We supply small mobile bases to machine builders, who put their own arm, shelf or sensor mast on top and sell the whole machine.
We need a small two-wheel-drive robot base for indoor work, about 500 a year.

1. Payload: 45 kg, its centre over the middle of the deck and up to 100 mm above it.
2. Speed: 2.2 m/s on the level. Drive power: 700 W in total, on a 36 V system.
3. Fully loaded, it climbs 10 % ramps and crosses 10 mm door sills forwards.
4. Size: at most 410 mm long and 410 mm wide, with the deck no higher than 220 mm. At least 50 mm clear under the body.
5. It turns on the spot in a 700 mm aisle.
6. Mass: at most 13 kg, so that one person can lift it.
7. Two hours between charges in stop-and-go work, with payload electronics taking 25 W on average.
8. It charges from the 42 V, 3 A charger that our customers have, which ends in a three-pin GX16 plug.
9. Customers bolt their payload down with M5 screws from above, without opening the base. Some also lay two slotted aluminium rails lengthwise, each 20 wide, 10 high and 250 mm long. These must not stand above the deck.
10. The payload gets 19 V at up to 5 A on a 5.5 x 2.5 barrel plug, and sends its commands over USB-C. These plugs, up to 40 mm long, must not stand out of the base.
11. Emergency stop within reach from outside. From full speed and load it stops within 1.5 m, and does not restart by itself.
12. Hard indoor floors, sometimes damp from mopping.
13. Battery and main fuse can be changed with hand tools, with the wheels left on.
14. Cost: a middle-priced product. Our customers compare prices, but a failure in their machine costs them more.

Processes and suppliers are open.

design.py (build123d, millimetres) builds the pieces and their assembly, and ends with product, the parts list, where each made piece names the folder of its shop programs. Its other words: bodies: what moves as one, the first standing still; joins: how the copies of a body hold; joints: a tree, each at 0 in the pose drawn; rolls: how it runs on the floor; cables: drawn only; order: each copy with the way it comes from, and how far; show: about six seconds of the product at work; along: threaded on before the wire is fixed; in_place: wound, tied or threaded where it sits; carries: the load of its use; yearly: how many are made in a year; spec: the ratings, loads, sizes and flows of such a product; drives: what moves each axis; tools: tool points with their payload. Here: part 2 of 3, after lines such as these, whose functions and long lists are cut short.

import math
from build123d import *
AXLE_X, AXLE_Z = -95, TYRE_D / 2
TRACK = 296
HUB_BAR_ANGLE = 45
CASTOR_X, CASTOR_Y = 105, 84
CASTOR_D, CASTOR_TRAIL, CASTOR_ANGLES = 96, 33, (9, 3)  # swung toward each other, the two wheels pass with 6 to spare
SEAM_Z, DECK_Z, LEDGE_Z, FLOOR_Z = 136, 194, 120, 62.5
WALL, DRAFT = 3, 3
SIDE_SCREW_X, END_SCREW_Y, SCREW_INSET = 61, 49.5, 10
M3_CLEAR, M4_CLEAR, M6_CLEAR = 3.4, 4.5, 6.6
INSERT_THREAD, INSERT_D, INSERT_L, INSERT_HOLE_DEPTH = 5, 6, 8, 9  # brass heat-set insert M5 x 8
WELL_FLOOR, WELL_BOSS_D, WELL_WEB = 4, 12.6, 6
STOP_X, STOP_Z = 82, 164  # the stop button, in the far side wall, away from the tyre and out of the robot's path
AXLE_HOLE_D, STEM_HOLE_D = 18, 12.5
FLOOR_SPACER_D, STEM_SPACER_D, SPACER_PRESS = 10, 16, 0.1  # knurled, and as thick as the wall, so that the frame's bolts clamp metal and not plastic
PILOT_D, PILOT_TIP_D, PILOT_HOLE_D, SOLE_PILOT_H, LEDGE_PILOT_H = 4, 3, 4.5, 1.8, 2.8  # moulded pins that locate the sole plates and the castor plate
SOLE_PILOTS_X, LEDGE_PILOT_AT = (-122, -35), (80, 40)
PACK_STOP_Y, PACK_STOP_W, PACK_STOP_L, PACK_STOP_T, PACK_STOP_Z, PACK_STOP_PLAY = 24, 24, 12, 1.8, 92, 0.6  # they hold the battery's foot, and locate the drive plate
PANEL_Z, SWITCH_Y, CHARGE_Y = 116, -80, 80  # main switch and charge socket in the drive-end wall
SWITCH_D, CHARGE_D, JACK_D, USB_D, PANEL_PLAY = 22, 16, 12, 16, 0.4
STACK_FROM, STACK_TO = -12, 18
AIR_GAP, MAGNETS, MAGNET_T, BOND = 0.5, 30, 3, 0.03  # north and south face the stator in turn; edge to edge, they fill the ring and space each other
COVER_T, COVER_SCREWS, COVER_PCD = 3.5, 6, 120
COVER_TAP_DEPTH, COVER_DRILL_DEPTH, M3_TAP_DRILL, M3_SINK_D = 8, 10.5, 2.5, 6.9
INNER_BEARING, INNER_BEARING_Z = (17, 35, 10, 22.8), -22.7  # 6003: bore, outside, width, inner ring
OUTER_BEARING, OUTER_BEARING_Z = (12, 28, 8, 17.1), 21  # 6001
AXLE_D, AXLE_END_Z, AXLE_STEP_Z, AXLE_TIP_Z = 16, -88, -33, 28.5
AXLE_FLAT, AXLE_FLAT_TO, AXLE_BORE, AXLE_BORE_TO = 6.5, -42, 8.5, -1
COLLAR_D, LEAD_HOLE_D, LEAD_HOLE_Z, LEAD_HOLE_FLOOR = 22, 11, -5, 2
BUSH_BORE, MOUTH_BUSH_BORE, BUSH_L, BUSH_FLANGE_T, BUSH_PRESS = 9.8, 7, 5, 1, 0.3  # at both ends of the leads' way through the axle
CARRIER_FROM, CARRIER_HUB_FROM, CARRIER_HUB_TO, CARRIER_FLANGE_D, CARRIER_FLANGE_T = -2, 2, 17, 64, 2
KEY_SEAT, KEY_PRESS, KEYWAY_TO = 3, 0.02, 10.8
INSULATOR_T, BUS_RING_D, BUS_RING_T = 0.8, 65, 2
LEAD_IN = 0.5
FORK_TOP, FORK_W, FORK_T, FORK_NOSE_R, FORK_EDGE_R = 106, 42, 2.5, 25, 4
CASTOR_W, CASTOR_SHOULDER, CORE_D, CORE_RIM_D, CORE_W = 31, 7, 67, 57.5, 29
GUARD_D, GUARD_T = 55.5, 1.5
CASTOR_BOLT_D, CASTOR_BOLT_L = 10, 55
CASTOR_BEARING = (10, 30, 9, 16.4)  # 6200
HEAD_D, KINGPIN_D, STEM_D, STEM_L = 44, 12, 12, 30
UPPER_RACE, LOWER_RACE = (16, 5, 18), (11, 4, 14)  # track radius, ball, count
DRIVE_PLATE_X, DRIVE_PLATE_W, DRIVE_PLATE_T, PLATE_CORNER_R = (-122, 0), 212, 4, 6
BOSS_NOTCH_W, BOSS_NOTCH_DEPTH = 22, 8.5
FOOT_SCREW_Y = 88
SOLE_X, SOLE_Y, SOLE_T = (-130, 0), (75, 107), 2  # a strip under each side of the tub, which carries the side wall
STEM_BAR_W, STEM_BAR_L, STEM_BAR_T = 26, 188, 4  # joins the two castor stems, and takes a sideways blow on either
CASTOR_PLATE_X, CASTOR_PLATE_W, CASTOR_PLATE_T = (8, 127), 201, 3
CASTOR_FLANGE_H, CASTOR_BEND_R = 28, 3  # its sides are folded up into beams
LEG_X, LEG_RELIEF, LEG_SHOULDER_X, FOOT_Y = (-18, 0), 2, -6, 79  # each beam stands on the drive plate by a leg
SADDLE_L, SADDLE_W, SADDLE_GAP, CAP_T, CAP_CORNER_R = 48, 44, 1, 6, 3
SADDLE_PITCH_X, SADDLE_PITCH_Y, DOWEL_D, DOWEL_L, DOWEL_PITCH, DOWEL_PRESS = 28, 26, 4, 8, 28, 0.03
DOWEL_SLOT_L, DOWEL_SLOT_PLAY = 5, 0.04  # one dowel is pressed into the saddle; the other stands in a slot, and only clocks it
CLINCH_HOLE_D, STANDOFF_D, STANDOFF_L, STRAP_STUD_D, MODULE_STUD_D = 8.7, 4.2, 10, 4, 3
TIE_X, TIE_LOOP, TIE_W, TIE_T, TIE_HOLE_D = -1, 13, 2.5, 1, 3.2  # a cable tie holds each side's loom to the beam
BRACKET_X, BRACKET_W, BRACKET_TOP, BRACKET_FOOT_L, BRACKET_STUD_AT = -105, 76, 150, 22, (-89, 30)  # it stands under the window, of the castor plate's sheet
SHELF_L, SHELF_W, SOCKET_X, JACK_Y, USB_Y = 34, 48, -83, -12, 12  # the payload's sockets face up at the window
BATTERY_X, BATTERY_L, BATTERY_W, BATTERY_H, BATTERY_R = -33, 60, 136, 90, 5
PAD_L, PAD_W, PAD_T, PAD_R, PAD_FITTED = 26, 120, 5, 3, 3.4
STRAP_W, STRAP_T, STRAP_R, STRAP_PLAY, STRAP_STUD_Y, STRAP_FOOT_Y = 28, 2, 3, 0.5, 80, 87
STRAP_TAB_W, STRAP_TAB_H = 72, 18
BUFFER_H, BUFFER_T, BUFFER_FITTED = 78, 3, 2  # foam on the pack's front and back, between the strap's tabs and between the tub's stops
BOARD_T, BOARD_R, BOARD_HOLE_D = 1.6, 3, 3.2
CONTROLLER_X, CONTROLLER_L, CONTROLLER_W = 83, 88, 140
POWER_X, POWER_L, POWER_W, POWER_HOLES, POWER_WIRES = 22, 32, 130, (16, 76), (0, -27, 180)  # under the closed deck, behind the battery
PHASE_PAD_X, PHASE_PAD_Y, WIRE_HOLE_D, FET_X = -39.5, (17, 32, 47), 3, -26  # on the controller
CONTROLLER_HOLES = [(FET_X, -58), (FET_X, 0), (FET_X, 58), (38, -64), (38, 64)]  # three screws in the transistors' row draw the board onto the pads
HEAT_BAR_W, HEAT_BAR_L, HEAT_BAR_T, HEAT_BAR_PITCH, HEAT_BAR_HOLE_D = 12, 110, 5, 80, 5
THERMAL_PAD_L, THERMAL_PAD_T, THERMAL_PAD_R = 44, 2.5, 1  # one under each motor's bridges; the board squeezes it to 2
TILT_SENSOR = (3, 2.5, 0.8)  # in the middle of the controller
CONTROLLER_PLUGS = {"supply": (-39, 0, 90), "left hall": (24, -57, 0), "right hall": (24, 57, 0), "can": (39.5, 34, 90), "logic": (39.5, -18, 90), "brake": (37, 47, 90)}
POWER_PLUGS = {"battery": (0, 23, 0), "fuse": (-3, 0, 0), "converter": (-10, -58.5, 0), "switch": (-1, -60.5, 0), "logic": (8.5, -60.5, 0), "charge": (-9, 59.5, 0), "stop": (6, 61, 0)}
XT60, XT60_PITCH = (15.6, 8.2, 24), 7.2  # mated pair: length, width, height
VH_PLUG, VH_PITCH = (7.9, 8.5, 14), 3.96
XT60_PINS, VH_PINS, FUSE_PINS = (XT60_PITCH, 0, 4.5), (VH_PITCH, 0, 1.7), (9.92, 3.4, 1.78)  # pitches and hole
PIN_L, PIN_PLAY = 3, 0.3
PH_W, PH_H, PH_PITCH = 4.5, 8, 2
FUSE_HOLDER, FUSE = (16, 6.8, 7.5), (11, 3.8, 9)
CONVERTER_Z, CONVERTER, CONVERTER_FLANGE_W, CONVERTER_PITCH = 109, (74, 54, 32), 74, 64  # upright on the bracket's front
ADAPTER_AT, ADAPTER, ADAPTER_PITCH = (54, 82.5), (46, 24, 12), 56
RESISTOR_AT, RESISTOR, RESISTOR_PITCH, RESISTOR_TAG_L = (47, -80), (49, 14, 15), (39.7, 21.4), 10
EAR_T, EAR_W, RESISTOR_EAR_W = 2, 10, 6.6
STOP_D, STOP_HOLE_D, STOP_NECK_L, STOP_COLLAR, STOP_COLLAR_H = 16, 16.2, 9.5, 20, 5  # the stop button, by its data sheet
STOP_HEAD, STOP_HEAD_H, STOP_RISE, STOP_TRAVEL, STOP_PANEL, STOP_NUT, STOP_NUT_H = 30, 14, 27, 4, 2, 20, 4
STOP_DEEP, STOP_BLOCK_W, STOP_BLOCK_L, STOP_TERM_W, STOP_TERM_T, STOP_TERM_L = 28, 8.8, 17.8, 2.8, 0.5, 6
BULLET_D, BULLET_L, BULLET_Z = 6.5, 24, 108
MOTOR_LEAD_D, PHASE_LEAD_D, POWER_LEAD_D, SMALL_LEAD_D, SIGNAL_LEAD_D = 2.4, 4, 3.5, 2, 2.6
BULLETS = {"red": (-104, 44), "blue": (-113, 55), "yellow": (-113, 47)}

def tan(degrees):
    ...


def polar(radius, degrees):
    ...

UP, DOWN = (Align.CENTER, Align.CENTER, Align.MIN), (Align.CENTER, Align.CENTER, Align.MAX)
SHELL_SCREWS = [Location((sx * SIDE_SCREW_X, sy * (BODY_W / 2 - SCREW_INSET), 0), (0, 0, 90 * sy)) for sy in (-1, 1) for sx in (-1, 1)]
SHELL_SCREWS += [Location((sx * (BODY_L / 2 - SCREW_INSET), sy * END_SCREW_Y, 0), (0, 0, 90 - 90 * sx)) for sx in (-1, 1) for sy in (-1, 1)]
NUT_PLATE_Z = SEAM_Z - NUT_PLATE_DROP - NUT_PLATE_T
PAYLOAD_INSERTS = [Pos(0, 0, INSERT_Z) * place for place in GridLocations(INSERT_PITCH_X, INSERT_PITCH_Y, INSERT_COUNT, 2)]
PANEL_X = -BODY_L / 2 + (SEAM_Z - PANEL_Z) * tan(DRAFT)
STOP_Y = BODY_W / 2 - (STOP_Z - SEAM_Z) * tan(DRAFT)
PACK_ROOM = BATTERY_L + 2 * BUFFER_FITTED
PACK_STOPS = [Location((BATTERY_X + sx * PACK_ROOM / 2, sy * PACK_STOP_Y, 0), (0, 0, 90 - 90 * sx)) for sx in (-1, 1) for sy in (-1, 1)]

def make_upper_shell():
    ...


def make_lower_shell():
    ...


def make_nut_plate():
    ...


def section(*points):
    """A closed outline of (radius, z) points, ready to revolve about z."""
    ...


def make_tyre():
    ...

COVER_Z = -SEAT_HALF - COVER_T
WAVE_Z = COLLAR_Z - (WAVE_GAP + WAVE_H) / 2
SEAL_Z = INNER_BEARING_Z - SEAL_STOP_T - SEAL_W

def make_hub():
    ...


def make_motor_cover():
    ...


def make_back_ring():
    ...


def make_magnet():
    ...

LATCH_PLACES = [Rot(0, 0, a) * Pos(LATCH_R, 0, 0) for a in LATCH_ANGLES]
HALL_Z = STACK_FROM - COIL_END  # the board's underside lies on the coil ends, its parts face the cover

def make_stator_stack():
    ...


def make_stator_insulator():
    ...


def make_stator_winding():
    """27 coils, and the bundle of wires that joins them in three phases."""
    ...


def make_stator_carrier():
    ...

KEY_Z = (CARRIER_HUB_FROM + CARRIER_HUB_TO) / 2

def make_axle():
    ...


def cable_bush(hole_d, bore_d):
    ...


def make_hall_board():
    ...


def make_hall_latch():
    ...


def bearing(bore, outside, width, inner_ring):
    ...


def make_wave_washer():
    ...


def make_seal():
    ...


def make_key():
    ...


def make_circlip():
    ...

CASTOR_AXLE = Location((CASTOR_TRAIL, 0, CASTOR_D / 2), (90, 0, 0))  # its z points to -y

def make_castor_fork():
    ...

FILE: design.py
def make_castor_tread():
    r, half = CASTOR_D / 2, CASTOR_W / 2
    with BuildPart() as tread:
        with BuildSketch(Plane.XZ) as outline:
            with BuildLine():
                Polyline((r - CASTOR_SHOULDER, -half), (CORE_D / 2, -CORE_W / 2), (CORE_D / 2, CORE_W / 2), (r - CASTOR_SHOULDER, half))
                ThreePointArc((r - CASTOR_SHOULDER, half), (r, 0), (r - CASTOR_SHOULDER, -half))
            make_face()
            fillet(outline.vertices().group_by(Axis.X)[-1], CASTOR_SHOULDER)
        revolve(axis=Axis.Z)
    return tread.part


def make_castor_core():
    _, outside, width, _ = CASTOR_BEARING
    half = [(outside / 2, width / 2), (outside / 2 - 2, width / 2), (outside / 2 - 2, width / 2 + 2), (outside / 2 + 3, width / 2 + 2), (outside / 2 + 4, 3), (CORE_RIM_D / 2 - 1, 3), (CORE_RIM_D / 2, CORE_W / 2), (CORE_D / 2, CORE_W / 2)]
    with BuildPart() as core:
        revolve(section(*half, *[(r, -z) for r, z in half[::-1]]), Axis.Z)
    return core.part


def make_castor_guard():
    """The dished thread guard; its hub spaces the wheel's bearing from the fork."""
    bore, _, width, ring = CASTOR_BEARING
    leg, edge = FORK_W / 2 - FORK_T, CORE_W / 2 - 0.5
    with BuildPart() as guard:
        with BuildSketch(Plane.XZ):
            with BuildLine():
                dome = ThreePointArc((GUARD_D / 2, edge), (GUARD_D / 3, edge + 1.6), (ring / 2 + 1, edge + 2.3))
                Polyline(dome @ 1, (ring / 2, leg), (bore / 2 + 0.05, leg), (bore / 2 + 0.05, width / 2), (ring / 2 - 0.5, width / 2), (ring / 2, edge + 2.3 - GUARD_T), (GUARD_D / 2 - GUARD_T, edge - GUARD_T), (GUARD_D / 2 - GUARD_T, edge - 4), (GUARD_D / 2, edge - 4), dome @ 0)
            make_face()
        revolve(axis=Axis.Z)
    return guard.part


def make_castor_head():
    """Threaded stem, upper race cup, kingpin and lower race, riveted into one."""
    cup_z, race_z = FORK_TOP + UPPER_RACE[1], FORK_TOP - FORK_T - LOWER_RACE[1]
    race_r, skirt = LOWER_RACE[0] + LOWER_RACE[1], HEAD_D / 2 - FORK_T
    with BuildPart() as head:
        revolve(section((0, race_z - 4), (KINGPIN_D / 2 + 1, race_z - 4), (KINGPIN_D / 2 + 2, race_z - 2), (race_r, race_z - 2), (race_r, race_z + 2), (race_r - 1.5, race_z + 2), (race_r - 1.5, race_z),
                        (KINGPIN_D / 2, race_z), (KINGPIN_D / 2, cup_z), (skirt, cup_z), (skirt, FORK_TOP + 1), (HEAD_D / 2, FORK_TOP + 1), (HEAD_D / 2, cup_z + 1), (HEAD_D / 2 - 2, cup_z + FORK_T), (0, cup_z + FORK_T)), Axis.Z)
        with BuildSketch(Plane.XY.offset(cup_z + FORK_T)):
            RegularPolygon(HEAD_D / 3, 6, major_radius=False)
        extrude(amount=LEDGE_Z - cup_z - FORK_T)
        with Locations((0, 0, LEDGE_Z)):
            Cylinder(STEM_D / 2, STEM_L, align=UP)
        chamfer(head.edges().group_by(Axis.Z)[-1], 1)
    return head.part


def ball_row(radius, ball, count):
    with BuildPart() as row:
        revolve(section((radius - 0.6, ball / 2 - 0.4), (radius + 0.6, ball / 2 - 0.4), (radius + 0.6, ball / 2 + 0.4), (radius - 0.6, ball / 2 + 0.4)), Axis.Z)  # cage
        with Locations((0, 0, ball / 2)):
            with PolarLocations(radius, count, start_angle=180 / count):
                Sphere(ball / 2 - 0.01)
    return row.part


DRIVE_PLATE_Z, CASTOR_PLATE_Z = FLOOR_Z + WALL, LEDGE_Z + WALL
DRIVE_TOP, CASTOR_TOP = DRIVE_PLATE_Z + DRIVE_PLATE_T, CASTOR_PLATE_Z + CASTOR_PLATE_T
SADDLE_Y = TRACK / 2 + AXLE_FLAT_TO - SADDLE_W / 2  # the cap's outer edge meets the end of the axle's flat and sets the track
CAP_Z = AXLE_Z + AXLE_FLAT
SADDLE_H = CAP_Z - SADDLE_GAP - DRIVE_TOP


def grid(x, y, pitch_x, pitch_y):
    return sorted({(x + i * pitch_x / 2, y + j * pitch_y / 2) for i in (-1, 1) for j in (-1, 1)})


def both_sides(x, y):
    return grid(x, 0, 0, 2 * y)


SADDLE_SCREWS = [at for s in (-1, 1) for at in grid(AXLE_X, s * SADDLE_Y, SADDLE_PITCH_X, 0)]
CAP_SCREWS = [at for s in (-1, 1) for at in grid(AXLE_X, s * SADDLE_Y, SADDLE_PITCH_X, SADDLE_PITCH_Y)]
DOWELS = [at for s in (-1, 1) for at in grid(AXLE_X, s * SADDLE_Y, 0, DOWEL_PITCH)]
FOOT_SCREWS = grid(sum(LEG_X) / 2, 0, 0, 2 * FOOT_SCREW_Y)
FLOOR_SCREWS = SADDLE_SCREWS + FOOT_SCREWS
SOLE_PILOTS = [at for x in SOLE_PILOTS_X for at in both_sides(x, sum(SOLE_Y) / 2)]
SOLE_HOLES = [(x, y - sum(SOLE_Y) / 2, d) for places, d in ((FLOOR_SCREWS, M6_CLEAR), (SOLE_PILOTS, PILOT_HOLE_D)) for x, y in places if y > 0]
LEDGE_PILOTS = both_sides(*LEDGE_PILOT_AT)
TIE_HOLE = (TIE_X, CASTOR_FLANGE_H - TIE_LOOP - TIE_T / 2)
BRACKET_STUDS = both_sides(*BRACKET_STUD_AT)
STRAP_STUDS = grid(BATTERY_X, 0, 0, 2 * STRAP_STUD_Y)
POWER_STANDOFFS = grid(POWER_X, 0, *POWER_HOLES)
CONTROLLER_STANDOFFS = [(CONTROLLER_X + x, y) for x, y in CONTROLLER_HOLES]
STANDOFFS = POWER_STANDOFFS + CONTROLLER_STANDOFFS
STEMS = grid(CASTOR_X, 0, 0, 2 * CASTOR_Y)
HEAT_BAR_SCREWS = grid(CONTROLLER_X + FET_X, 0, 0, HEAT_BAR_PITCH)
RESISTOR_EARS = [(k * RESISTOR_PITCH[0] / 2, -k * RESISTOR_PITCH[1] / 2) for k in (-1, 1)]
MODULE_STUDS = [(RESISTOR_AT[0] + x, RESISTOR_AT[1] + y) for x, y in RESISTOR_EARS] + grid(*ADAPTER_AT, ADAPTER_PITCH, 0)
CONVERTER_STUDS = [(y, CONVERTER_Z - DRIVE_TOP) for _, y in grid(0, 0, 0, CONVERTER_PITCH)]
SOCKET_HOLES = [(SOCKET_X, JACK_Y, JACK_D + PANEL_PLAY), (SOCKET_X, USB_Y, USB_D + PANEL_PLAY)]


def holes(places, d):
    with BuildSketch() as circles:
        with Locations(*places):
            Circle(d / 2)
    return circles.sketch


def make_drive_plate():
    with BuildPart() as plate:
        with BuildSketch():
            with Locations((sum(DRIVE_PLATE_X) / 2, 0)):
                RectangleRounded(DRIVE_PLATE_X[1] - DRIVE_PLATE_X[0], DRIVE_PLATE_W, PLATE_CORNER_R)
            with Locations(*grid(-SIDE_SCREW_X, 0, 0, DRIVE_PLATE_W)):  # clear of the shell's bosses
                RectangleRounded(BOSS_NOTCH_W, 2 * BOSS_NOTCH_DEPTH, PLATE_CORNER_R, mode=Mode.SUBTRACT)
            with Locations(*[place * Pos(PACK_STOP_L / 2, 0) for place in PACK_STOPS]):
                RectangleRounded(PACK_STOP_L + 2 * PACK_STOP_PLAY, PACK_STOP_W + 2 * PACK_STOP_PLAY, PACK_STOP_PLAY, mode=Mode.SUBTRACT)
            for places, d in ((FLOOR_SCREWS, M6_CLEAR), (DOWELS, DOWEL_D - DOWEL_PRESS), (STRAP_STUDS + BRACKET_STUDS, STRAP_STUD_D)):
                add(holes(places, d), mode=Mode.SUBTRACT)
        extrude(amount=DRIVE_PLATE_T)
    return plate.part


CASTOR_SETBACK, FOOT_Z = CASTOR_BEND_R + CASTOR_PLATE_T, DRIVE_TOP - CASTOR_PLATE_Z


def castor_beam():
    """One folded-up side of the castor plate with its leg, between the two bends: x along the body, y up from the plate's underside."""
    (front, back), (toe, heel), ankle, relief = CASTOR_PLATE_X, LEG_X, FOOT_Z + CASTOR_SETBACK, CASTOR_SETBACK + LEG_RELIEF
    with BuildSketch() as beam:
        Polygon((back, CASTOR_SETBACK), (back, CASTOR_FLANGE_H), (LEG_SHOULDER_X, CASTOR_FLANGE_H), (toe, CASTOR_FLANGE_H - LEG_SHOULDER_X + toe), (toe, ankle), (heel, ankle), (heel, relief), (front, relief),
                (front, CASTOR_SETBACK), align=None)
        fillet([v for v in beam.vertices() if abs(v.Y - relief) < 0.1], LEG_RELIEF)
        fillet([v for v in beam.vertices() if v.Y > CASTOR_FLANGE_H - 0.1 or v.X < toe + 0.1 and v.Y > 0], PLATE_CORNER_R)
    return beam.sketch


def castor_fold(x, start_y, z):
    """A flat from start_y outward and the bend at its end, as a section at x."""
    tangent = CASTOR_PLATE_W / 2 - CASTOR_SETBACK
    with BuildSketch(Plane.YZ.offset(x)) as fold:
        with Locations((tangent, z + CASTOR_SETBACK)):
            Circle(CASTOR_SETBACK)
            Circle(CASTOR_BEND_R, mode=Mode.SUBTRACT)
            Rectangle(CASTOR_SETBACK, CASTOR_SETBACK, align=(Align.MIN, Align.MAX), mode=Mode.INTERSECT)
        with Locations((start_y, z)):
            Rectangle(tangent - start_y, CASTOR_PLATE_T, align=(Align.MIN, Align.MIN))
    return fold.sketch


def make_castor_plate():
    with BuildPart() as plate:
        extrude(castor_fold(CASTOR_PLATE_X[0], 0, 0), amount=CASTOR_PLATE_X[1] - CASTOR_PLATE_X[0], dir=(1, 0, 0))
        extrude(Plane.XZ.offset(-CASTOR_PLATE_W / 2) * castor_beam(), amount=CASTOR_PLATE_T, dir=(0, -1, 0))
        extrude(Plane.XZ.offset(-CASTOR_PLATE_W / 2) * holes([TIE_HOLE], TIE_HOLE_D), amount=CASTOR_PLATE_T, dir=(0, -1, 0), mode=Mode.SUBTRACT)
        extrude(castor_fold(LEG_X[0], FOOT_Y, FOOT_Z), amount=LEG_X[1] - LEG_X[0], dir=(1, 0, 0))
        mirror(about=Plane.XZ)
        with BuildSketch():
            for places, d in ((STEMS, STEM_HOLE_D), (STANDOFFS, STANDOFF_D), (HEAT_BAR_SCREWS, M3_CLEAR), (MODULE_STUDS, MODULE_STUD_D), (LEDGE_PILOTS, PILOT_HOLE_D)):
                add(holes(places, d))
        with BuildSketch(Plane.XY.offset(FOOT_Z)):
            add(holes(FOOT_SCREWS, CLINCH_HOLE_D))
        extrude(amount=CASTOR_PLATE_T, mode=Mode.SUBTRACT)
    return plate.part


BRACKET_H = BRACKET_TOP - DRIVE_TOP


def make_socket_bracket():
    """A channel on its side: the foot stands on z = 0, the upright carries the converter, and the shelf the payload's sockets."""
    t, neck = CASTOR_PLATE_T, BRACKET_H - CASTOR_SETBACK - LEG_RELIEF
    with BuildPart() as bracket:
        with BuildSketch(Plane.XZ) as side:
            Polygon(*[(BRACKET_X + x, z) for x, z in ((0, 0), (BRACKET_FOOT_L, 0), (BRACKET_FOOT_L, t), (t, t), (t, BRACKET_H - t), (SHELF_L, BRACKET_H - t), (SHELF_L, BRACKET_H), (0, BRACKET_H))], align=None)
            fillet(side.vertices().group_by(Axis.X)[0], CASTOR_SETBACK)
            fillet([v for v in side.vertices() if abs(v.X - BRACKET_X - t) < 0.1], CASTOR_BEND_R)
        extrude(amount=BRACKET_W / 2, both=True)
        with BuildSketch(Plane.YZ.offset(BRACKET_X)):
            with Locations(*grid(0, neck, BRACKET_W + SHELF_W, 0)):  # the shelf is narrower, and lets a driver down to the foot's nuts
                RectangleRounded(BRACKET_W, BRACKET_H, LEG_RELIEF, align=(Align.CENTER, Align.MIN))
            add(holes(CONVERTER_STUDS, MODULE_STUD_D))
        extrude(amount=SHELF_L, mode=Mode.SUBTRACT)
        extrude(holes(BRACKET_STUDS, M4_CLEAR), amount=t, mode=Mode.SUBTRACT)
        for x, y, d in SOCKET_HOLES:
            extrude(Plane.XY.offset(BRACKET_H) * holes([(x, y)], d), amount=-t, mode=Mode.SUBTRACT)
        fillet(bracket.edges().filter_by(Axis.Z).group_by(Axis.X)[-1], CAP_CORNER_R)
    return bracket.part


def make_sole_plate():
    with BuildPart() as plate:
        with BuildSketch():
            with Locations((sum(SOLE_X) / 2, 0)):
                RectangleRounded(SOLE_X[1] - SOLE_X[0], SOLE_Y[1] - SOLE_Y[0], PLATE_CORNER_R)
            for x, y, d in SOLE_HOLES:
                add(holes([(x, y)], d), mode=Mode.SUBTRACT)
        extrude(amount=SOLE_T)
    return plate.part


def make_stem_bar():
    with BuildPart() as bar:
        with BuildSketch():
            RectangleRounded(STEM_BAR_W, STEM_BAR_L, CAP_CORNER_R)
            add(holes(grid(0, 0, 0, 2 * CASTOR_Y), STEM_HOLE_D), mode=Mode.SUBTRACT)
        extrude(amount=STEM_BAR_T)
    return bar.part


def make_cable_tie():
    """Drawn shut: round the leads at the origin, over the beam's edge on +y and through its hole."""
    back = TIE_LOOP / 2 + CASTOR_PLATE_T
    with BuildPart() as tie:
        with BuildSketch(Plane.YZ):
            for grow, mode in ((TIE_T, Mode.ADD), (0, Mode.SUBTRACT)):
                Circle(TIE_LOOP / 2 + grow, mode=mode)
                Rectangle(back + grow, TIE_LOOP + 2 * grow, align=(Align.MIN, Align.CENTER), mode=mode)
        extrude(amount=TIE_W / 2, both=True)
        with Locations((0, back, 0)):
            Box(4.5, 3.6, 4.5, align=(Align.CENTER, Align.MIN, Align.CENTER))  # head
    return tie.part


def make_axle_saddle():
    with BuildPart() as saddle:
        Box(SADDLE_L, SADDLE_W, SADDLE_H, align=UP)
        with BuildSketch(Plane.XZ):
            with Locations((0, AXLE_Z - DRIVE_TOP)):
                Circle(AXLE_D / 2)
                Rectangle(AXLE_D, SADDLE_H, align=(Align.CENTER, Align.MIN))
            Polygon((0, SADDLE_H - AXLE_D / 2 - LEAD_IN), (AXLE_D / 2 + LEAD_IN, SADDLE_H), (-AXLE_D / 2 - LEAD_IN, SADDLE_H), align=None)  # lead-in
        extrude(amount=SADDLE_W, both=True, mode=Mode.SUBTRACT)
        with BuildSketch():
            with GridLocations(SADDLE_PITCH_X, SADDLE_PITCH_Y / 2, 2, 3):
                Circle(3)  # M6
            add(holes([(0, -DOWEL_PITCH / 2)], DOWEL_D - DOWEL_PRESS))
            with Locations((0, DOWEL_PITCH / 2)):
                SlotOverall(DOWEL_SLOT_L, DOWEL_D + DOWEL_SLOT_PLAY, rotation=90)
        extrude(amount=SADDLE_H, mode=Mode.SUBTRACT)
    return saddle.part


def make_axle_cap():
    with BuildPart() as cap:
        with BuildSketch():
            RectangleRounded(SADDLE_L, SADDLE_W, CAP_CORNER_R)
            add(holes(grid(0, 0, SADDLE_PITCH_X, SADDLE_PITCH_Y), M6_CLEAR), mode=Mode.SUBTRACT)
        extrude(amount=CAP_T)
    return cap.part


STRAP_H = BATTERY_H + 2 * PAD_FITTED  # inside

def make_battery_strap():
    leg, tab = BATTERY_W / 2 + STRAP_PLAY, PACK_ROOM / 2
    top, r_out = STRAP_H + STRAP_T, STRAP_R + STRAP_T
    with BuildPart() as strap:
        with BuildSketch(Plane.YZ) as hat:
            Polygon((0, STRAP_H), (leg, STRAP_H), (leg, 0), (STRAP_FOOT_Y, 0), (STRAP_FOOT_Y, STRAP_T), (leg + STRAP_T, STRAP_T), (leg + STRAP_T, top), (0, top), align=None)
            for corner, r in (((leg, STRAP_H), STRAP_R), ((leg + STRAP_T, top), r_out), ((leg, 0), r_out), ((leg + STRAP_T, STRAP_T), STRAP_R)):
                fillet(hat.vertices().sort_by_distance(corner)[0], r)
            mirror(about=Plane.YZ)
        extrude(amount=STRAP_W / 2, both=True)
        with BuildSketch(Plane.XZ) as tabs:  # they stiffen the top, and keep the pack from shifting lengthwise
            Polygon((0, STRAP_H), (tab, STRAP_H), (tab, top - STRAP_TAB_H), (tab + STRAP_T, top - STRAP_TAB_H), (tab + STRAP_T, top), (0, top), align=None)
            for corner, r in (((tab, STRAP_H), STRAP_R), ((tab + STRAP_T, top), r_out)):
                fillet(tabs.vertices().sort_by_distance(corner)[0], r)
            mirror(about=Plane.YZ)
        extrude(amount=STRAP_TAB_W / 2, both=True)
        extrude(holes(grid(0, 0, 0, 2 * STRAP_STUD_Y), M4_CLEAR), amount=STRAP_T, mode=Mode.SUBTRACT)
    return strap.part


def slab(length, width, height, corner):
    with BuildPart() as piece:
        with BuildSketch():
            RectangleRounded(length, width, corner)
        extrude(amount=height)
    return piece.part


def make_battery_pad():
    return slab(PAD_L, PAD_W, PAD_T, PAD_R)


def make_battery_buffer():
    return slab(BUFFER_H, STRAP_TAB_W, BUFFER_T, PAD_R)


def make_thermal_pad():
    return slab(HEAT_BAR_W, THERMAL_PAD_L, THERMAL_PAD_T, THERMAL_PAD_R)


def make_heat_bar():
    with BuildPart() as bar:
        Box(HEAT_BAR_W, HEAT_BAR_L, HEAT_BAR_T, align=UP)
        extrude(holes(grid(0, 0, 0, HEAT_BAR_PITCH), 3), amount=HEAT_BAR_T, mode=Mode.SUBTRACT)  # M3
        Cylinder(HEAT_BAR_HOLE_D / 2, HEAT_BAR_T, align=UP, mode=Mode.SUBTRACT)  # for the middle standoff
    return bar.part


def make_battery():
    with BuildPart() as pack:
        Box(BATTERY_L, BATTERY_W, BATTERY_H, align=UP)
        fillet(pack.edges(), BATTERY_R)
    return pack.part


def pin_holes(pins, x=0, y=0, turn=0, play=0):
    """The holes that a plug's pins stand in, or with play the pins themselves."""
    *pitches, d = pins
    return Location((x, y, 0), (0, 0, turn)) * holes(grid(0, 0, *pitches), d - play)


def make_controller_board():
    with BuildPart() as board:
        with BuildSketch():
            RectangleRounded(CONTROLLER_L, CONTROLLER_W, BOARD_R)
            add(holes(CONTROLLER_HOLES, BOARD_HOLE_D), mode=Mode.SUBTRACT)
            add(holes([(PHASE_PAD_X, s * y) for y in PHASE_PAD_Y for s in (-1, 1)], WIRE_HOLE_D), mode=Mode.SUBTRACT)
            for name, pins in (("supply", XT60_PINS), ("brake", VH_PINS)):
                add(pin_holes(pins, *CONTROLLER_PLUGS[name]), mode=Mode.SUBTRACT)
        extrude(amount=BOARD_T)
    return board.part


def make_power_board():
    with BuildPart() as board:
        with BuildSketch():
            RectangleRounded(POWER_L, POWER_W, BOARD_R)
            add(holes(grid(0, 0, *POWER_HOLES), BOARD_HOLE_D), mode=Mode.SUBTRACT)
            add(pin_holes((XT60_PITCH, 0, WIRE_HOLE_D), *POWER_WIRES), mode=Mode.SUBTRACT)
            for name, pins in (("battery", XT60_PINS), ("fuse", FUSE_PINS), ("converter", VH_PINS), ("charge", VH_PINS)):
                add(pin_holes(pins, *POWER_PLUGS[name]), mode=Mode.SUBTRACT)
        extrude(amount=BOARD_T)
    return board.part


def make_xt60():
    """Board socket and cable plug, mated; the two bevels key it."""
    length, width, height = XT60
    with BuildPart() as plug:
        with BuildSketch() as outline:
            Rectangle(length, width)
            chamfer(outline.vertices().group_by(Axis.X)[0], 2.6)
        extrude(amount=height)
        extrude(pin_holes(XT60_PINS, play=PIN_PLAY), amount=-PIN_L)
        with Locations((0, 0, 2 * height / 3)):  # finger grips
            with GridLocations(0, width, 1, 2):
                Box(length / 2, 1.2, height / 4, align=UP, mode=Mode.SUBTRACT)
    return plug.part


def keyed_plug(length, width, height):
    """A board header with its crimp housing plugged in; the rib keys it."""
    with BuildPart() as plug:
        Box(length, width, 0.7 * height, align=UP)
        Box(length - 1, width - 1, height, align=UP)
        with Locations((0, width / 2 - 0.5, 0)):
            Box(length / 3, 1, height, align=UP)
    return plug.part


def make_vh_plug():
    with BuildPart() as plug:
        add(keyed_plug(*VH_PLUG))
        extrude(pin_holes(VH_PINS, play=PIN_PLAY), amount=-PIN_L)
    return plug.part


def ph_plug(pins):
    return keyed_plug((pins + 1) * PH_PITCH, PH_W, PH_H)


def make_fuse_holder():
    with BuildPart() as holder:
        Box(*FUSE_HOLDER, align=UP)
        extrude(pin_holes(FUSE_PINS, play=PIN_PLAY), amount=-PIN_L)
        with Locations((0, 0, FUSE_HOLDER[2])):
            with GridLocations(8, 0, 2, 1):
                Box(2.8, 0.76, 6.5, align=DOWN, mode=Mode.SUBTRACT)
    return holder.part


def make_fuse():
    with BuildPart() as fuse:
        add(slab(*FUSE, 1))
        with GridLocations(8, 0, 2, 1):
            Box(2.8, 0.8, 6, align=DOWN)  # blades
    return fuse.part


def make_can_adapter():
    with BuildPart() as adapter:
        add(slab(*ADAPTER, 2))
        with BuildSketch():
            SlotCenterToCenter(ADAPTER_PITCH, EAR_W)
            add(holes(grid(0, 0, ADAPTER_PITCH, 0), M3_CLEAR), mode=Mode.SUBTRACT)
        extrude(amount=EAR_T)
    return adapter.part


def make_converter():
    """A potted, finned case with a flange along each side."""
    length, width, height = CONVERTER
    with BuildPart() as converter:
        add(slab(length, CONVERTER_FLANGE_W, EAR_T, 4))
        extrude(holes(grid(0, 0, 0, CONVERTER_PITCH), M3_CLEAR), amount=EAR_T, mode=Mode.SUBTRACT)
        add(slab(*CONVERTER, 3))
        with Locations((0, 0, height)):
            with GridLocations(0, width / 9, 1, 8):
                Box(length, width / 15, height / 4, align=DOWN, mode=Mode.SUBTRACT)
    return converter.part


def make_brake_resistor():
    """A wirewound resistor in a ribbed aluminium case, with two ears across its corners and a tag at each end."""
    length, width, height = RESISTOR
    with BuildPart() as resistor:
        Box(*RESISTOR, align=UP)
        chamfer(resistor.edges().filter_by(Axis.X).group_by(Axis.Z)[-1], 3)
        with Locations((0, 0, height)):
            with GridLocations(0, 2.5, 1, 3):
                Box(length, 1.2, 1.5, align=DOWN, mode=Mode.SUBTRACT)
        with BuildSketch():
            with Locations(*[(x, y / 2) for x, y in RESISTOR_EARS]):
                RectangleRounded(length - RESISTOR_PITCH[0], RESISTOR_PITCH[1] / 2 + RESISTOR_EAR_W, 1)
            add(holes(RESISTOR_EARS, M3_CLEAR), mode=Mode.SUBTRACT)
        extrude(amount=EAR_T)
        with Locations((0, 0, height / 2)):
            Box(length + 2 * RESISTOR_TAG_L, 1, 3)
    return resistor.part


def make_stop_body():
    """The collar lies on z = 0, and the threaded neck points to -z."""
    with BuildPart() as body:
        Cylinder(STOP_COLLAR / 2, STOP_COLLAR_H, align=UP)
        fillet(body.edges().group_by(Axis.Z)[-1], 1.2)
        Cylinder(STOP_D / 2, STOP_NECK_L, rotation=(180, 0, 0), align=UP)
        with Locations((0, 0, STOP_COLLAR_H)):
            Cylinder(0.41 * STOP_D + 0.15, 2 * STOP_TRAVEL + 2, mode=Mode.SUBTRACT)  # the head's stem slides here
    return body.part


def make_stop_head():
    with BuildPart() as head:
        with Locations((0, 0, STOP_RISE - STOP_HEAD_H / 2)):
            Cylinder(STOP_HEAD / 2, STOP_HEAD_H)
        fillet(head.edges().group_by(Axis.Z)[-1], 0.5 * STOP_HEAD_H)
        fillet(head.edges().group_by(Axis.Z)[0], 1.5)
        with Locations((0, 0, STOP_COLLAR_H - 0.8)):
            Cylinder(0.41 * STOP_D, STOP_RISE - STOP_COLLAR_H - 2, align=UP)
        with BuildSketch(Plane.XY.offset(STOP_RISE)):  # arrows that show the way to turn
            for a in (0, 120, 240):
                SlotArc(CenterArc((0, 0), 0.19 * STOP_HEAD, a, 60), 0.035 * STOP_HEAD)
                with Locations(Location((*polar(0.19 * STOP_HEAD, a), 0), (0, 0, a + 30))):
                    RegularPolygon(0.07 * STOP_HEAD, 3)
        extrude(amount=-0.7, mode=Mode.SUBTRACT)
    return head.part


def make_stop_nut():
    with BuildPart() as ring:
        with Locations((0, 0, -STOP_PANEL - STOP_NUT_H / 2)):
            Cylinder(STOP_NUT / 2, STOP_NUT_H)
            with PolarLocations(STOP_NUT / 2, 12):
                Cylinder(0.05 * STOP_NUT, STOP_NUT_H, mode=Mode.SUBTRACT)
            Cylinder(STOP_D / 2, STOP_NUT_H, mode=Mode.SUBTRACT)
    return ring.part


def make_stop_contacts():
    """Two normally closed contact blocks on their coupling, with four solder tabs."""
    with BuildPart() as contacts:
        with Locations((0, 0, -STOP_NECK_L - 3)):
            Box(STOP_COLLAR, STOP_COLLAR, 6)
        fillet(contacts.edges().filter_by(Axis.Z), 2)
        with Locations((0, 0, -STOP_DEEP)):
            with GridLocations(STOP_BLOCK_W, 0, 2, 1):
                Box(STOP_BLOCK_W - 0.3, STOP_BLOCK_L, STOP_DEEP - STOP_NECK_L - 6, align=UP)
            with GridLocations(STOP_BLOCK_W, STOP_BLOCK_L - 1.6 * STOP_TERM_W, 2, 2):
                Box(STOP_TERM_W, STOP_TERM_T, STOP_TERM_L, align=DOWN)
    return contacts.part


def panel_body(neck, bezel, length, mouth, depth, tags):
    """A threaded panel part: the bezel lies on z = 0, and the neck and its tags point to -z."""
    with BuildPart() as body:
        Cylinder(bezel / 2, 2, align=UP)
        chamfer(body.edges().group_by(Axis.Z)[-1], 0.6)
        Cylinder(neck / 2, length, align=DOWN)
        with Locations((0, 0, 2)):
            add(extrude(mouth, amount=-depth, mode=Mode.PRIVATE), mode=Mode.SUBTRACT)
        with Locations((0, 0, -length)):
            with GridLocations(neck / 2, 0, tags, 1):
                Box(0.8, neck / 4, 5, align=DOWN)
    return body.part


PANEL_NECK_L = {"switch": 24, "charge": 12, "jack": 14, "usb": 16}


def make_switch_body():
    return panel_body(SWITCH_D, SWITCH_D + 3, PANEL_NECK_L["switch"], holes([(0, 0)], SWITCH_D - 4), 6, 2)


def make_switch_button():
    with BuildPart() as button:
        with Locations((0, 0, -4)):
            Cylinder((SWITCH_D - 4.2) / 2, 6.5, align=UP)
        fillet(button.edges().group_by(Axis.Z)[-1], 0.8)
    return button.part


def make_charge_socket():
    with BuildSketch() as mouth:  # GX16: keyed bore with three pins
        Circle(6.6)
        Rectangle(2.2, 7.2, align=(Align.CENTER, Align.MIN))
        with PolarLocations(3.8, 3, start_angle=30):
            Circle(1, mode=Mode.SUBTRACT)
    return panel_body(CHARGE_D, CHARGE_D + 3, PANEL_NECK_L["charge"], mouth.sketch, 9, 2)


def make_payload_jack():
    with BuildSketch() as mouth:  # for a 5.5 x 2.5 barrel plug
        Circle(3.15)
        Circle(1.2, mode=Mode.SUBTRACT)
    return panel_body(JACK_D, JACK_D + 2, PANEL_NECK_L["jack"], mouth.sketch, 10, 2)


def make_usb_socket():
    with BuildSketch() as mouth:  # USB type C
        SlotOverall(8.4, 2.6)
        Rectangle(6.7, 0.7, mode=Mode.SUBTRACT)
    return panel_body(USB_D, USB_D + 3, PANEL_NECK_L["usb"], mouth.sketch, 6.5, 1)


def make_bullet_pair():
    with BuildPart() as pair:
        Cylinder(BULLET_D / 2, BULLET_L, align=UP)
        chamfer(pair.edges().filter_by(GeomType.CIRCLE), 0.8)
        Cylinder(MOTOR_LEAD_D / 2 + 0.1, BULLET_L / 3, align=UP, mode=Mode.SUBTRACT)
        with Locations((0, 0, BULLET_L)):
            Cylinder(PHASE_LEAD_D / 2 + 0.1, BULLET_L / 3, align=DOWN, mode=Mode.SUBTRACT)
    return pair.part


# ---- Standard fasteners
def hexagon(across, height):
    with BuildPart() as prism:
        with BuildSketch():
            RegularPolygon(across / 2, 6, major_radius=False)
        extrude(amount=height)
        edge = min(0.06 * across, 0.25 * height)
        revolve(section((0, 0), (across / 2 - 0.05, 0), (0.58 * across, edge), (0.58 * across, height - edge), (across / 2 - 0.05, height), (0, height)), Axis.Z, mode=Mode.INTERSECT)
    return prism.part


def screw(d, length, head, key, key_top):
    """head: the (radius, z) outline of the head, from the shank outward and up."""
    with BuildPart() as piece:
        revolve(section((0, -length), (0.4 * d, -length), (d / 2, 0.1 * d - length), *head, (0, key_top)), Axis.Z)
        with BuildSketch(Plane.XY.offset(key_top)):
            RegularPolygon(key / 2, 6, major_radius=False)
        extrude(amount=-0.45 * d, mode=Mode.SUBTRACT)
    return piece.part


def cap_screw(d, length, head_d, key):
    return screw(d, length, [(d / 2, 0), (head_d / 2, 0), (head_d / 2, 0.9 * d), (head_d / 2 - 0.1 * d, d)], key, d)


def button_screw(d, length, head_d, key):
    return screw(d, length, [(d / 2, 0), (head_d / 2, 0), (head_d / 2, 0.08 * d), (0.42 * head_d, 0.3 * d), (0.26 * head_d, 0.55 * d)], key, 0.55 * d)


def countersunk_screw(d, length, key):
    return screw(d, length, [(d / 2, -0.62 * d), (1.12 * d, 0)], key, 0)


def hexagon_bolt(d, length, across, height):
    with BuildPart() as bolt:
        add(hexagon(across, height))
        Cylinder(d / 2, length, align=DOWN)
        chamfer(bolt.edges().group_by(Axis.Z)[0], 0.06 * d)
    return bolt.part


def nut(d, across, height, collar=0):
    with BuildPart() as piece:
        add(hexagon(across, height))
        if collar:
            revolve(section((0, height), (0.47 * across, height), (0.46 * across, height + 0.6 * collar), (0.4 * across, height + collar), (0, height + collar)), Axis.Z)
        Cylinder(d / 2, height + collar, align=UP, mode=Mode.SUBTRACT)
    return piece.part


def sleeve(bore, outside, height):
    with BuildPart() as piece:
        Cylinder(outside / 2, height, align=UP)
        Cylinder(bore / 2, height, align=UP, mode=Mode.SUBTRACT)
    return piece.part


def pin(d, length, both_ends=False):
    with BuildPart() as piece:
        Cylinder(d / 2, length, align=UP)
        chamfer(piece.edges().filter_by(GeomType.CIRCLE).sort_by(Axis.Z)[0 if both_ends else 1:], 0.1 * d)
    return piece.part


def make_clinch_nut():
    with BuildPart() as piece:
        revolve(section((3, -0.9), (CLINCH_HOLE_D / 2, -0.9), (CLINCH_HOLE_D / 2, 0), (5.5, 0), (5.5, 4), (3, 4)), Axis.Z)
    return piece.part


def make_payload_insert():
    with BuildPart() as piece:
        Cylinder(INSERT_D / 2, INSERT_L, align=DOWN)
        Cylinder(INSERT_THREAD / 2, INSERT_L, align=DOWN, mode=Mode.SUBTRACT)
    return piece.part


# ---- Places
SIDES = {"left": -1, "right": 1}  # it drives toward -x, with the castors trailing
MOTORS = [Pos(AXLE_X, s * TRACK / 2, AXLE_Z) * Rot(0, 0, 90 + 90 * s) * Rot(90, 0, 0) for s in SIDES.values()]
WHEELS = [motor * Rot(0, 0, -HUB_BAR_ANGLE) for motor in MOTORS]
CASTORS = [Location((x, y, 0), (0, 0, angle)) for (x, y), angle in zip(STEMS, CASTOR_ANGLES)]
CASTOR_WHEELS = [castor * CASTOR_AXLE for castor in CASTORS]
FLIP = Rot(180, 0, 0)
BATTERY_Z = DRIVE_TOP + PAD_FITTED
BOARD_Z = CASTOR_PLATE_Z + STANDOFF_L
ON_CONTROLLER = {name: Location((CONTROLLER_X + x, y, BOARD_Z + BOARD_T), (0, 0, turn)) for name, (x, y, turn) in CONTROLLER_PLUGS.items()}
ON_POWER = {name: Location((POWER_X + x, y, BOARD_Z + BOARD_T), (0, 0, turn)) for name, (x, y, turn) in {**POWER_PLUGS, "wires": POWER_WIRES}.items()}
OUTWARD, STOP_OUTWARD = (-polar(1, DRAFT)[0], 0, -polar(1, DRAFT)[1]), (0, *polar(1, DRAFT))
PANEL = {name: Plane((PANEL_X, y, PANEL_Z), x_dir=(0, 1, 0), z_dir=OUTWARD).location for name, y in (("switch", SWITCH_Y), ("charge", CHARGE_Y))}
PANEL |= {name: Pos(SOCKET_X, y, BRACKET_TOP) for name, y in (("jack", JACK_Y), ("usb", USB_Y))}
STOP = Plane((STOP_X, STOP_Y, STOP_Z), x_dir=(1, 0, 0), z_dir=STOP_OUTWARD).location
ON_BRACKET = Pos(BRACKET_X, 0, CONVERTER_Z) * Rot(0, -90, 0)  # its x points up, and its z away from the upright
CONVERTER_SCREWS = [ON_BRACKET * Pos(0, y, 0) for y, _ in CONVERTER_STUDS]
LOOM_Y, LOOM_Z = CASTOR_PLATE_W / 2 - CASTOR_PLATE_T - TIE_LOOP / 2, CASTOR_PLATE_Z + CASTOR_FLANGE_H - TIE_LOOP / 2
BEHIND_WALL = Pos(0, 0, -WALL) * FLIP


def at(places, z):
    return [Pos(x, y, z) for x, y in places]


if __name__ == "__main__":
    tyre, hub, cover, back_ring, magnet, seal, wave_washer = make_tyre(), make_hub(), make_motor_cover(), make_back_ring(), make_magnet(), make_seal(), make_wave_washer()
    axle, key, carrier, circlip, hall_board, latch = make_axle(), make_key(), make_stator_carrier(), make_circlip(), make_hall_board(), make_hall_latch()
    stack, insulator, winding = make_stator_stack(), make_stator_insulator(), make_stator_winding()
    bush, mouth_bush = cable_bush(LEAD_HOLE_D, BUSH_BORE), cable_bush(AXLE_BORE, MOUTH_BUSH_BORE)
    cover_rings, hub_rings, castor_rings = bearing(*INNER_BEARING), bearing(*OUTER_BEARING), bearing(*CASTOR_BEARING)
    head, fork, upper_balls, lower_balls = make_castor_head(), make_castor_fork(), ball_row(*UPPER_RACE), ball_row(*LOWER_RACE)
    tread, core, guard = make_castor_tread(), make_castor_core(), make_castor_guard()
    nut_plate, saddle, cap, pad, bullet, xt60 = make_nut_plate(), make_axle_saddle(), make_axle_cap(), make_battery_pad(), make_bullet_pair(), make_xt60()
    cover_screw, shell_screw, cap_screw_m6, small_screw = countersunk_screw(3, 10, 2), cap_screw(4, 14, 7, 3), cap_screw(6, 20, 10, 5), button_screw(3, 8, 5.7, 2)
    floor_screw, floor_spacer, stem_spacer = button_screw(6, 18, 10.5, 4), sleeve(M6_CLEAR, FLOOR_SPACER_D, WALL), sleeve(STEM_HOLE_D, STEM_SPACER_D, WALL)
    sole_plate, cable_tie, payload_insert = make_sole_plate(), make_cable_tie(), make_payload_insert()
    castor_bolt, castor_nut, stem_nut = hexagon_bolt(CASTOR_BOLT_D, CASTOR_BOLT_L, 16, 6.4), nut(CASTOR_BOLT_D, 16, 8.4, 3), nut(STEM_D, 18, 10.8, 3.6)
    dowel, clinch_nut, standoff = pin(DOWEL_D, DOWEL_L, True), make_clinch_nut(), sleeve(3, STANDOFF_D, STANDOFF_L)
    stud_m4, stud_m3, nut_m4, nut_m3, nut_m16 = pin(STRAP_STUD_D, 12), pin(MODULE_STUD_D, 10), nut(4, 7, 3.2, 1.8), nut(3, 5.5, 2.4, 1.6), nut(16, 19, 2.5)
    vh_plug, hall_plug, logic_plug, buffer, thermal_pad = make_vh_plug(), ph_plug(6), ph_plug(3), make_battery_buffer(), make_thermal_pad()
    assembly = Compound(children=[
        Pos() * make_lower_shell(),  # Lower shell-1
        Pos() * make_upper_shell(),  # Upper shell-1
        *[p * payload_insert for p in PAYLOAD_INSERTS],  # Payload insert
        *[p * Pos(0, 0, NUT_PLATE_Z) * nut_plate for p in SHELL_SCREWS],  # Nut plate
        *[p * Pos(0, 0, SEAM_Z + WELL_FLOOR) * shell_screw for p in SHELL_SCREWS],  # Shell screw
        Pos(0, 0, DRIVE_PLATE_Z) * make_drive_plate(),  # Drive plate-1
        *[p * dowel for p in at(DOWELS, DRIVE_PLATE_Z)],  # Dowel
        *[p * clinch_nut for p in at(FOOT_SCREWS, DRIVE_TOP + CASTOR_PLATE_T)],  # Clinch nut
        *[p * stud_m4 for p in at(STRAP_STUDS, DRIVE_PLATE_Z)],  # Strap stud
        *[p * stud_m4 for p in at(BRACKET_STUDS, DRIVE_PLATE_Z)],  # Bracket stud
        *[p * standoff for p in at(STANDOFFS, CASTOR_PLATE_Z)],  # Standoff
        *[p * sole_plate for p in (Pos(0, -sum(SOLE_Y) / 2, FLOOR_Z) * FLIP, Pos(0, sum(SOLE_Y) / 2, FLOOR_Z - SOLE_T))],  # Sole plate
        *[p * floor_spacer for p in at(FLOOR_SCREWS, FLOOR_Z)],  # Floor spacer
        *[p * FLIP * floor_screw for p in at(FLOOR_SCREWS, FLOOR_Z - SOLE_T)],  # Floor screw
        *[Pos(AXLE_X, s * SADDLE_Y, DRIVE_TOP) * saddle for s in SIDES.values()],  # Axle saddle
        *[Pos(AXLE_X, s * SADDLE_Y, CAP_Z) * cap for s in SIDES.values()],  # Axle cap
        *[p * cap_screw_m6 for p in at(CAP_SCREWS, CAP_Z + CAP_T)],  # Cap screw
        *[m * axle for m in MOTORS],  # Axle
        *[m * Pos(0, INNER_BEARING[0] / 2 - KEY_SEAT, KEY_Z) * Rot(-90, 0, 0) * Rot(0, 0, 90) * key for m in MOTORS],  # Key
        *[m * Pos(0, COLLAR_D / 2, LEAD_HOLE_Z) * Rot(-90, 0, 0) * bush for m in MOTORS],  # Lead bush
        *[m * Pos(0, 0, AXLE_END_Z) * FLIP * mouth_bush for m in MOTORS],  # Mouth bush
        *[m * Rot(0, 0, 90) * carrier for m in MOTORS],  # Stator carrier
        *[m * Pos(0, 0, CARRIER_HUB_TO) * circlip for m in MOTORS],  # Circlip
        *[m * stack for m in MOTORS],  # Stator stack
        *[m * Pos(0, 0, z) * insulator for m in MOTORS for z in (STACK_FROM - INSULATOR_T, STACK_TO)],  # Stator insulator
        *[m * winding for m in MOTORS],  # Stator winding
        *[m * Pos(0, 0, HALL_Z) * Rot(0, 180, 0) * hall_board for m in MOTORS],  # Hall board
        *[m * p * Pos(0, 0, STACK_FROM) * latch for m in MOTORS for p in LATCH_PLACES],  # Hall latch
        *[m * Pos(0, 0, INNER_BEARING_Z) * cover_rings[0] for m in MOTORS],  # Cover bearing inner
        *[w * Pos(0, 0, INNER_BEARING_Z) * cover_rings[1] for w in WHEELS],  # Cover bearing outer
        *[m * Pos(0, 0, OUTER_BEARING_Z) * hub_rings[0] for m in MOTORS],  # Hub bearing inner
        *[w * Pos(0, 0, OUTER_BEARING_Z) * hub_rings[1] for w in WHEELS],  # Hub bearing outer
        *[w * hub for w in WHEELS],  # Hub
        *[w * tyre for w in WHEELS],  # Tyre
        *[w * back_ring for w in WHEELS],  # Back ring
        *[w * Rot(0, 0, k * 360 / MAGNETS) * magnet for w in WHEELS for k in range(MAGNETS)],  # Magnet
        *[m * Pos(0, 0, WAVE_Z) * wave_washer for m in MOTORS],  # Wave washer
        *[w * cover for w in WHEELS],  # Motor cover
        *[w * Pos(0, 0, SEAL_Z) * seal for w in WHEELS],  # Axle seal
        *[w * Pos(*polar(COVER_PCD / 2, k * 360 / COVER_SCREWS), COVER_Z + M3_SINK_D / 2 - 1.12 * 3) * FLIP * cover_screw for w in WHEELS for k in range(COVER_SCREWS)],  # Cover screw
        *[c * head for c in CASTORS],  # Castor head
        *[c * fork for c in CASTORS],  # Castor fork
        *[c * Pos(0, 0, FORK_TOP) * upper_balls for c in CASTORS],  # Castor upper balls
        *[c * Pos(0, 0, FORK_TOP - FORK_T - LOWER_RACE[1]) * lower_balls for c in CASTORS],  # Castor lower balls
        *[c * tread for c in CASTOR_WHEELS],  # Castor tread
        *[c * core for c in CASTOR_WHEELS],  # Castor core
        *[c * Pos(0, 0, -CASTOR_BEARING[2] / 2) * castor_rings[0] for c in CASTOR_WHEELS],  # Castor bearing inner
        *[c * Pos(0, 0, -CASTOR_BEARING[2] / 2) * castor_rings[1] for c in CASTOR_WHEELS],  # Castor bearing outer
        *[c * turn * guard for c in CASTOR_WHEELS for turn in (Pos(), FLIP)],  # Castor guard
        *[c * Pos(0, 0, -FORK_W / 2) * FLIP * castor_bolt for c in CASTOR_WHEELS],  # Castor bolt
        *[c * Pos(0, 0, FORK_W / 2) * Rot(0, 0, 30) * castor_nut for c in CASTOR_WHEELS],  # Castor nut
        Pos(0, 0, CASTOR_PLATE_Z) * make_castor_plate(),  # Castor plate-1
        *[p * stem_spacer for p in at(STEMS, LEDGE_Z)],  # Stem spacer
        Pos(CASTOR_X, 0, CASTOR_TOP) * make_stem_bar(),  # Stem bar-1
        *[p * stem_nut for p in at(STEMS, CASTOR_TOP + STEM_BAR_T)],  # Stem nut
        *[Pos(TIE_X, s * LOOM_Y, LOOM_Z) * Rot(0, 0, 90 - 90 * s) * cable_tie for s in SIDES.values()],  # Cable tie
        *[p * stud_m3 for p in at(MODULE_STUDS, CASTOR_PLATE_Z) + [q * Pos(0, 0, -CASTOR_PLATE_T) for q in CONVERTER_SCREWS]],  # Module stud
        Pos(CONTROLLER_X + FET_X, 0, CASTOR_TOP) * make_heat_bar(),  # Heat bar-1
        *[p * FLIP * small_screw for p in at(HEAT_BAR_SCREWS, CASTOR_PLATE_Z)],  # Heat bar screw
        *[p * thermal_pad for p in at(both_sides(CONTROLLER_X + FET_X, PHASE_PAD_Y[1]), CASTOR_TOP + HEAT_BAR_T)],  # Thermal pad
        Pos(CONTROLLER_X, 0, BOARD_Z) * make_controller_board(),  # Controller board-1
        Pos(POWER_X, 0, BOARD_Z) * make_power_board(),  # Power board-1
        *[p * small_screw for p in at(STANDOFFS, BOARD_Z + BOARD_T)],  # Board screw
        *[p * xt60 for p in (ON_POWER["battery"], ON_CONTROLLER["supply"])],  # Power plug
        *[p * vh_plug for p in (ON_POWER["converter"], ON_POWER["charge"], ON_CONTROLLER["brake"])],  # Auxiliary plug
        *[ON_CONTROLLER[side + " hall"] * hall_plug for side in SIDES],  # Hall plug
        *[p * logic_plug for p in (ON_POWER["logic"], ON_CONTROLLER["logic"])],  # Logic plug
        ON_CONTROLLER["can"] * ph_plug(4),  # CAN plug-1
        Pos(CONTROLLER_X, 0, BOARD_Z + BOARD_T) * slab(*TILT_SENSOR, 0.2),  # Tilt sensor-1
        ON_POWER["switch"] * ph_plug(2),  # Switch plug-1
        ON_POWER["stop"] * ph_plug(5),  # Stop plug-1
        ON_POWER["fuse"] * make_fuse_holder(),  # Fuse holder-1
        ON_POWER["fuse"] * Pos(0, 0, FUSE_HOLDER[2]) * make_fuse(),  # Fuse-1

        *[Pos(x, s * y, BULLET_Z) * bullet for s in SIDES.values() for x, y in BULLETS.values()],  # Bullet pair
        Pos(0, 0, DRIVE_TOP) * make_socket_bracket(),  # Socket bracket-1
        *[p * nut_m4 for p in at(BRACKET_STUDS, DRIVE_TOP + CASTOR_PLATE_T)],  # Bracket nut
        ON_BRACKET * make_converter(),  # Converter-1
        Pos(*ADAPTER_AT, CASTOR_TOP) * make_can_adapter(),  # CAN adapter-1
        Pos(*RESISTOR_AT, CASTOR_TOP) * make_brake_resistor(),  # Brake resistor-1
        *[p * nut_m3 for p in at(MODULE_STUDS, CASTOR_TOP + EAR_T) + [q * Pos(0, 0, EAR_T) for q in CONVERTER_SCREWS]],  # Module nut
        *[Pos(BATTERY_X, 0, z) * pad for z in (DRIVE_TOP, DRIVE_TOP + STRAP_H - PAD_T)],  # Battery pad
        Pos(BATTERY_X, 0, BATTERY_Z) * make_battery(),  # Battery-1
        *[Pos(BATTERY_X + s * BATTERY_L / 2, 0, BATTERY_Z + BATTERY_H / 2) * Rot(0, 90 * s, 0) * buffer for s in (-1, 1)],  # Battery buffer
        Pos(BATTERY_X, 0, DRIVE_TOP) * make_battery_strap(),  # Battery strap-1
        *[p * nut_m4 for p in at(STRAP_STUDS, DRIVE_TOP + STRAP_T)],  # Strap nut
        PANEL["switch"] * make_switch_body(),  # Main switch-1
        PANEL["switch"] * make_switch_button(),  # Switch button-1
        PANEL["switch"] * BEHIND_WALL * nut(SWITCH_D, 26, 2.5),  # Switch nut-1
        PANEL["charge"] * make_charge_socket(),  # Charge socket-1
        PANEL["usb"] * make_usb_socket(),  # USB socket-1
        *[PANEL[name] * BEHIND_WALL * nut_m16 for name in ("charge", "usb")],  # Socket nut
        PANEL["jack"] * make_payload_jack(),  # Payload jack-1
        PANEL["jack"] * BEHIND_WALL * nut(JACK_D, 15, 2.5),  # Jack nut-1
        STOP * make_stop_body(),  # Stop button-1
        STOP * make_stop_head(),  # Stop head-1
        STOP * Pos(0, 0, STOP_PANEL - WALL) * make_stop_nut(),  # Stop nut-1
        STOP * make_stop_contacts(),  # Stop contacts-1
    ])


# ---- Wiring
def point(place, x=0, y=0, z=0):
    return tuple((place * Pos(x, y, z)).position)


def lead(d, colour, *corners):
    """A lead on the frame: straight runs through the corners, joined by bends of a little over three diameters' radius, or of a corner's fourth number."""
    radii = [c[3] if len(c) > 3 else 3.2 * d for c in corners]
    corners = [Vector(*c[:3]) for c in corners]
    ways = [(b - a).normalized() for a, b in zip(corners, corners[1:])]
    through = [(corners[0], ways[0])]
    for corner, radius, before, after in zip(corners[1:], radii[1:], ways, ways[1:]):
        reach = radius * tan(before.get_angle(after) / 2)
        through += [(corner - before * reach, before), (corner + after * reach, after)]
    through.append((corners[-1], ways[-1]))
    return {"d": d, "finish": colour, "through": [["frame", [round(v, 2) for v in p], [round(v, 3) for v in way]] for p, way in through]}


COLOURS = {"red": "#d8382c rubber", "blue": "#2a4f9c rubber", "yellow": "#d2be2e rubber", "black": "black rubber", "grey": "grey rubber"}
POLES = (("red", 1), ("black", -1))
IN_BORE = 1.5  # four leads lie side by side in the axle, so far off its middle each way


# Each lead's place in its side's loom: outward and up from the tie's middle
LOOM = {"yellow": (4.3, -1.5), "blue": (4.3, 3), "red": (0, 4.3), "hall": (5, -5), "usb": (-0.5, -4.2),
        ("switch", 1): (-1.6, -4.6), ("switch", -1): (0.6, -4.6), ("feed", 1): (-4.4, 1.6), ("feed", -1): (-2.4, -0.2)}
PHASE_RUN_Z = {"red": 156.6, "blue": 152.3, "yellow": 148}  # one over the other, from the loom in to their pads
OVER_PHASES_Z, UNDER_RIBS_Z, ARCH_R = 163, 155.5, 22


def in_loom(s, name, x):
    out, up = LOOM[name]
    return x, s * (LOOM_Y + out), LOOM_Z + up
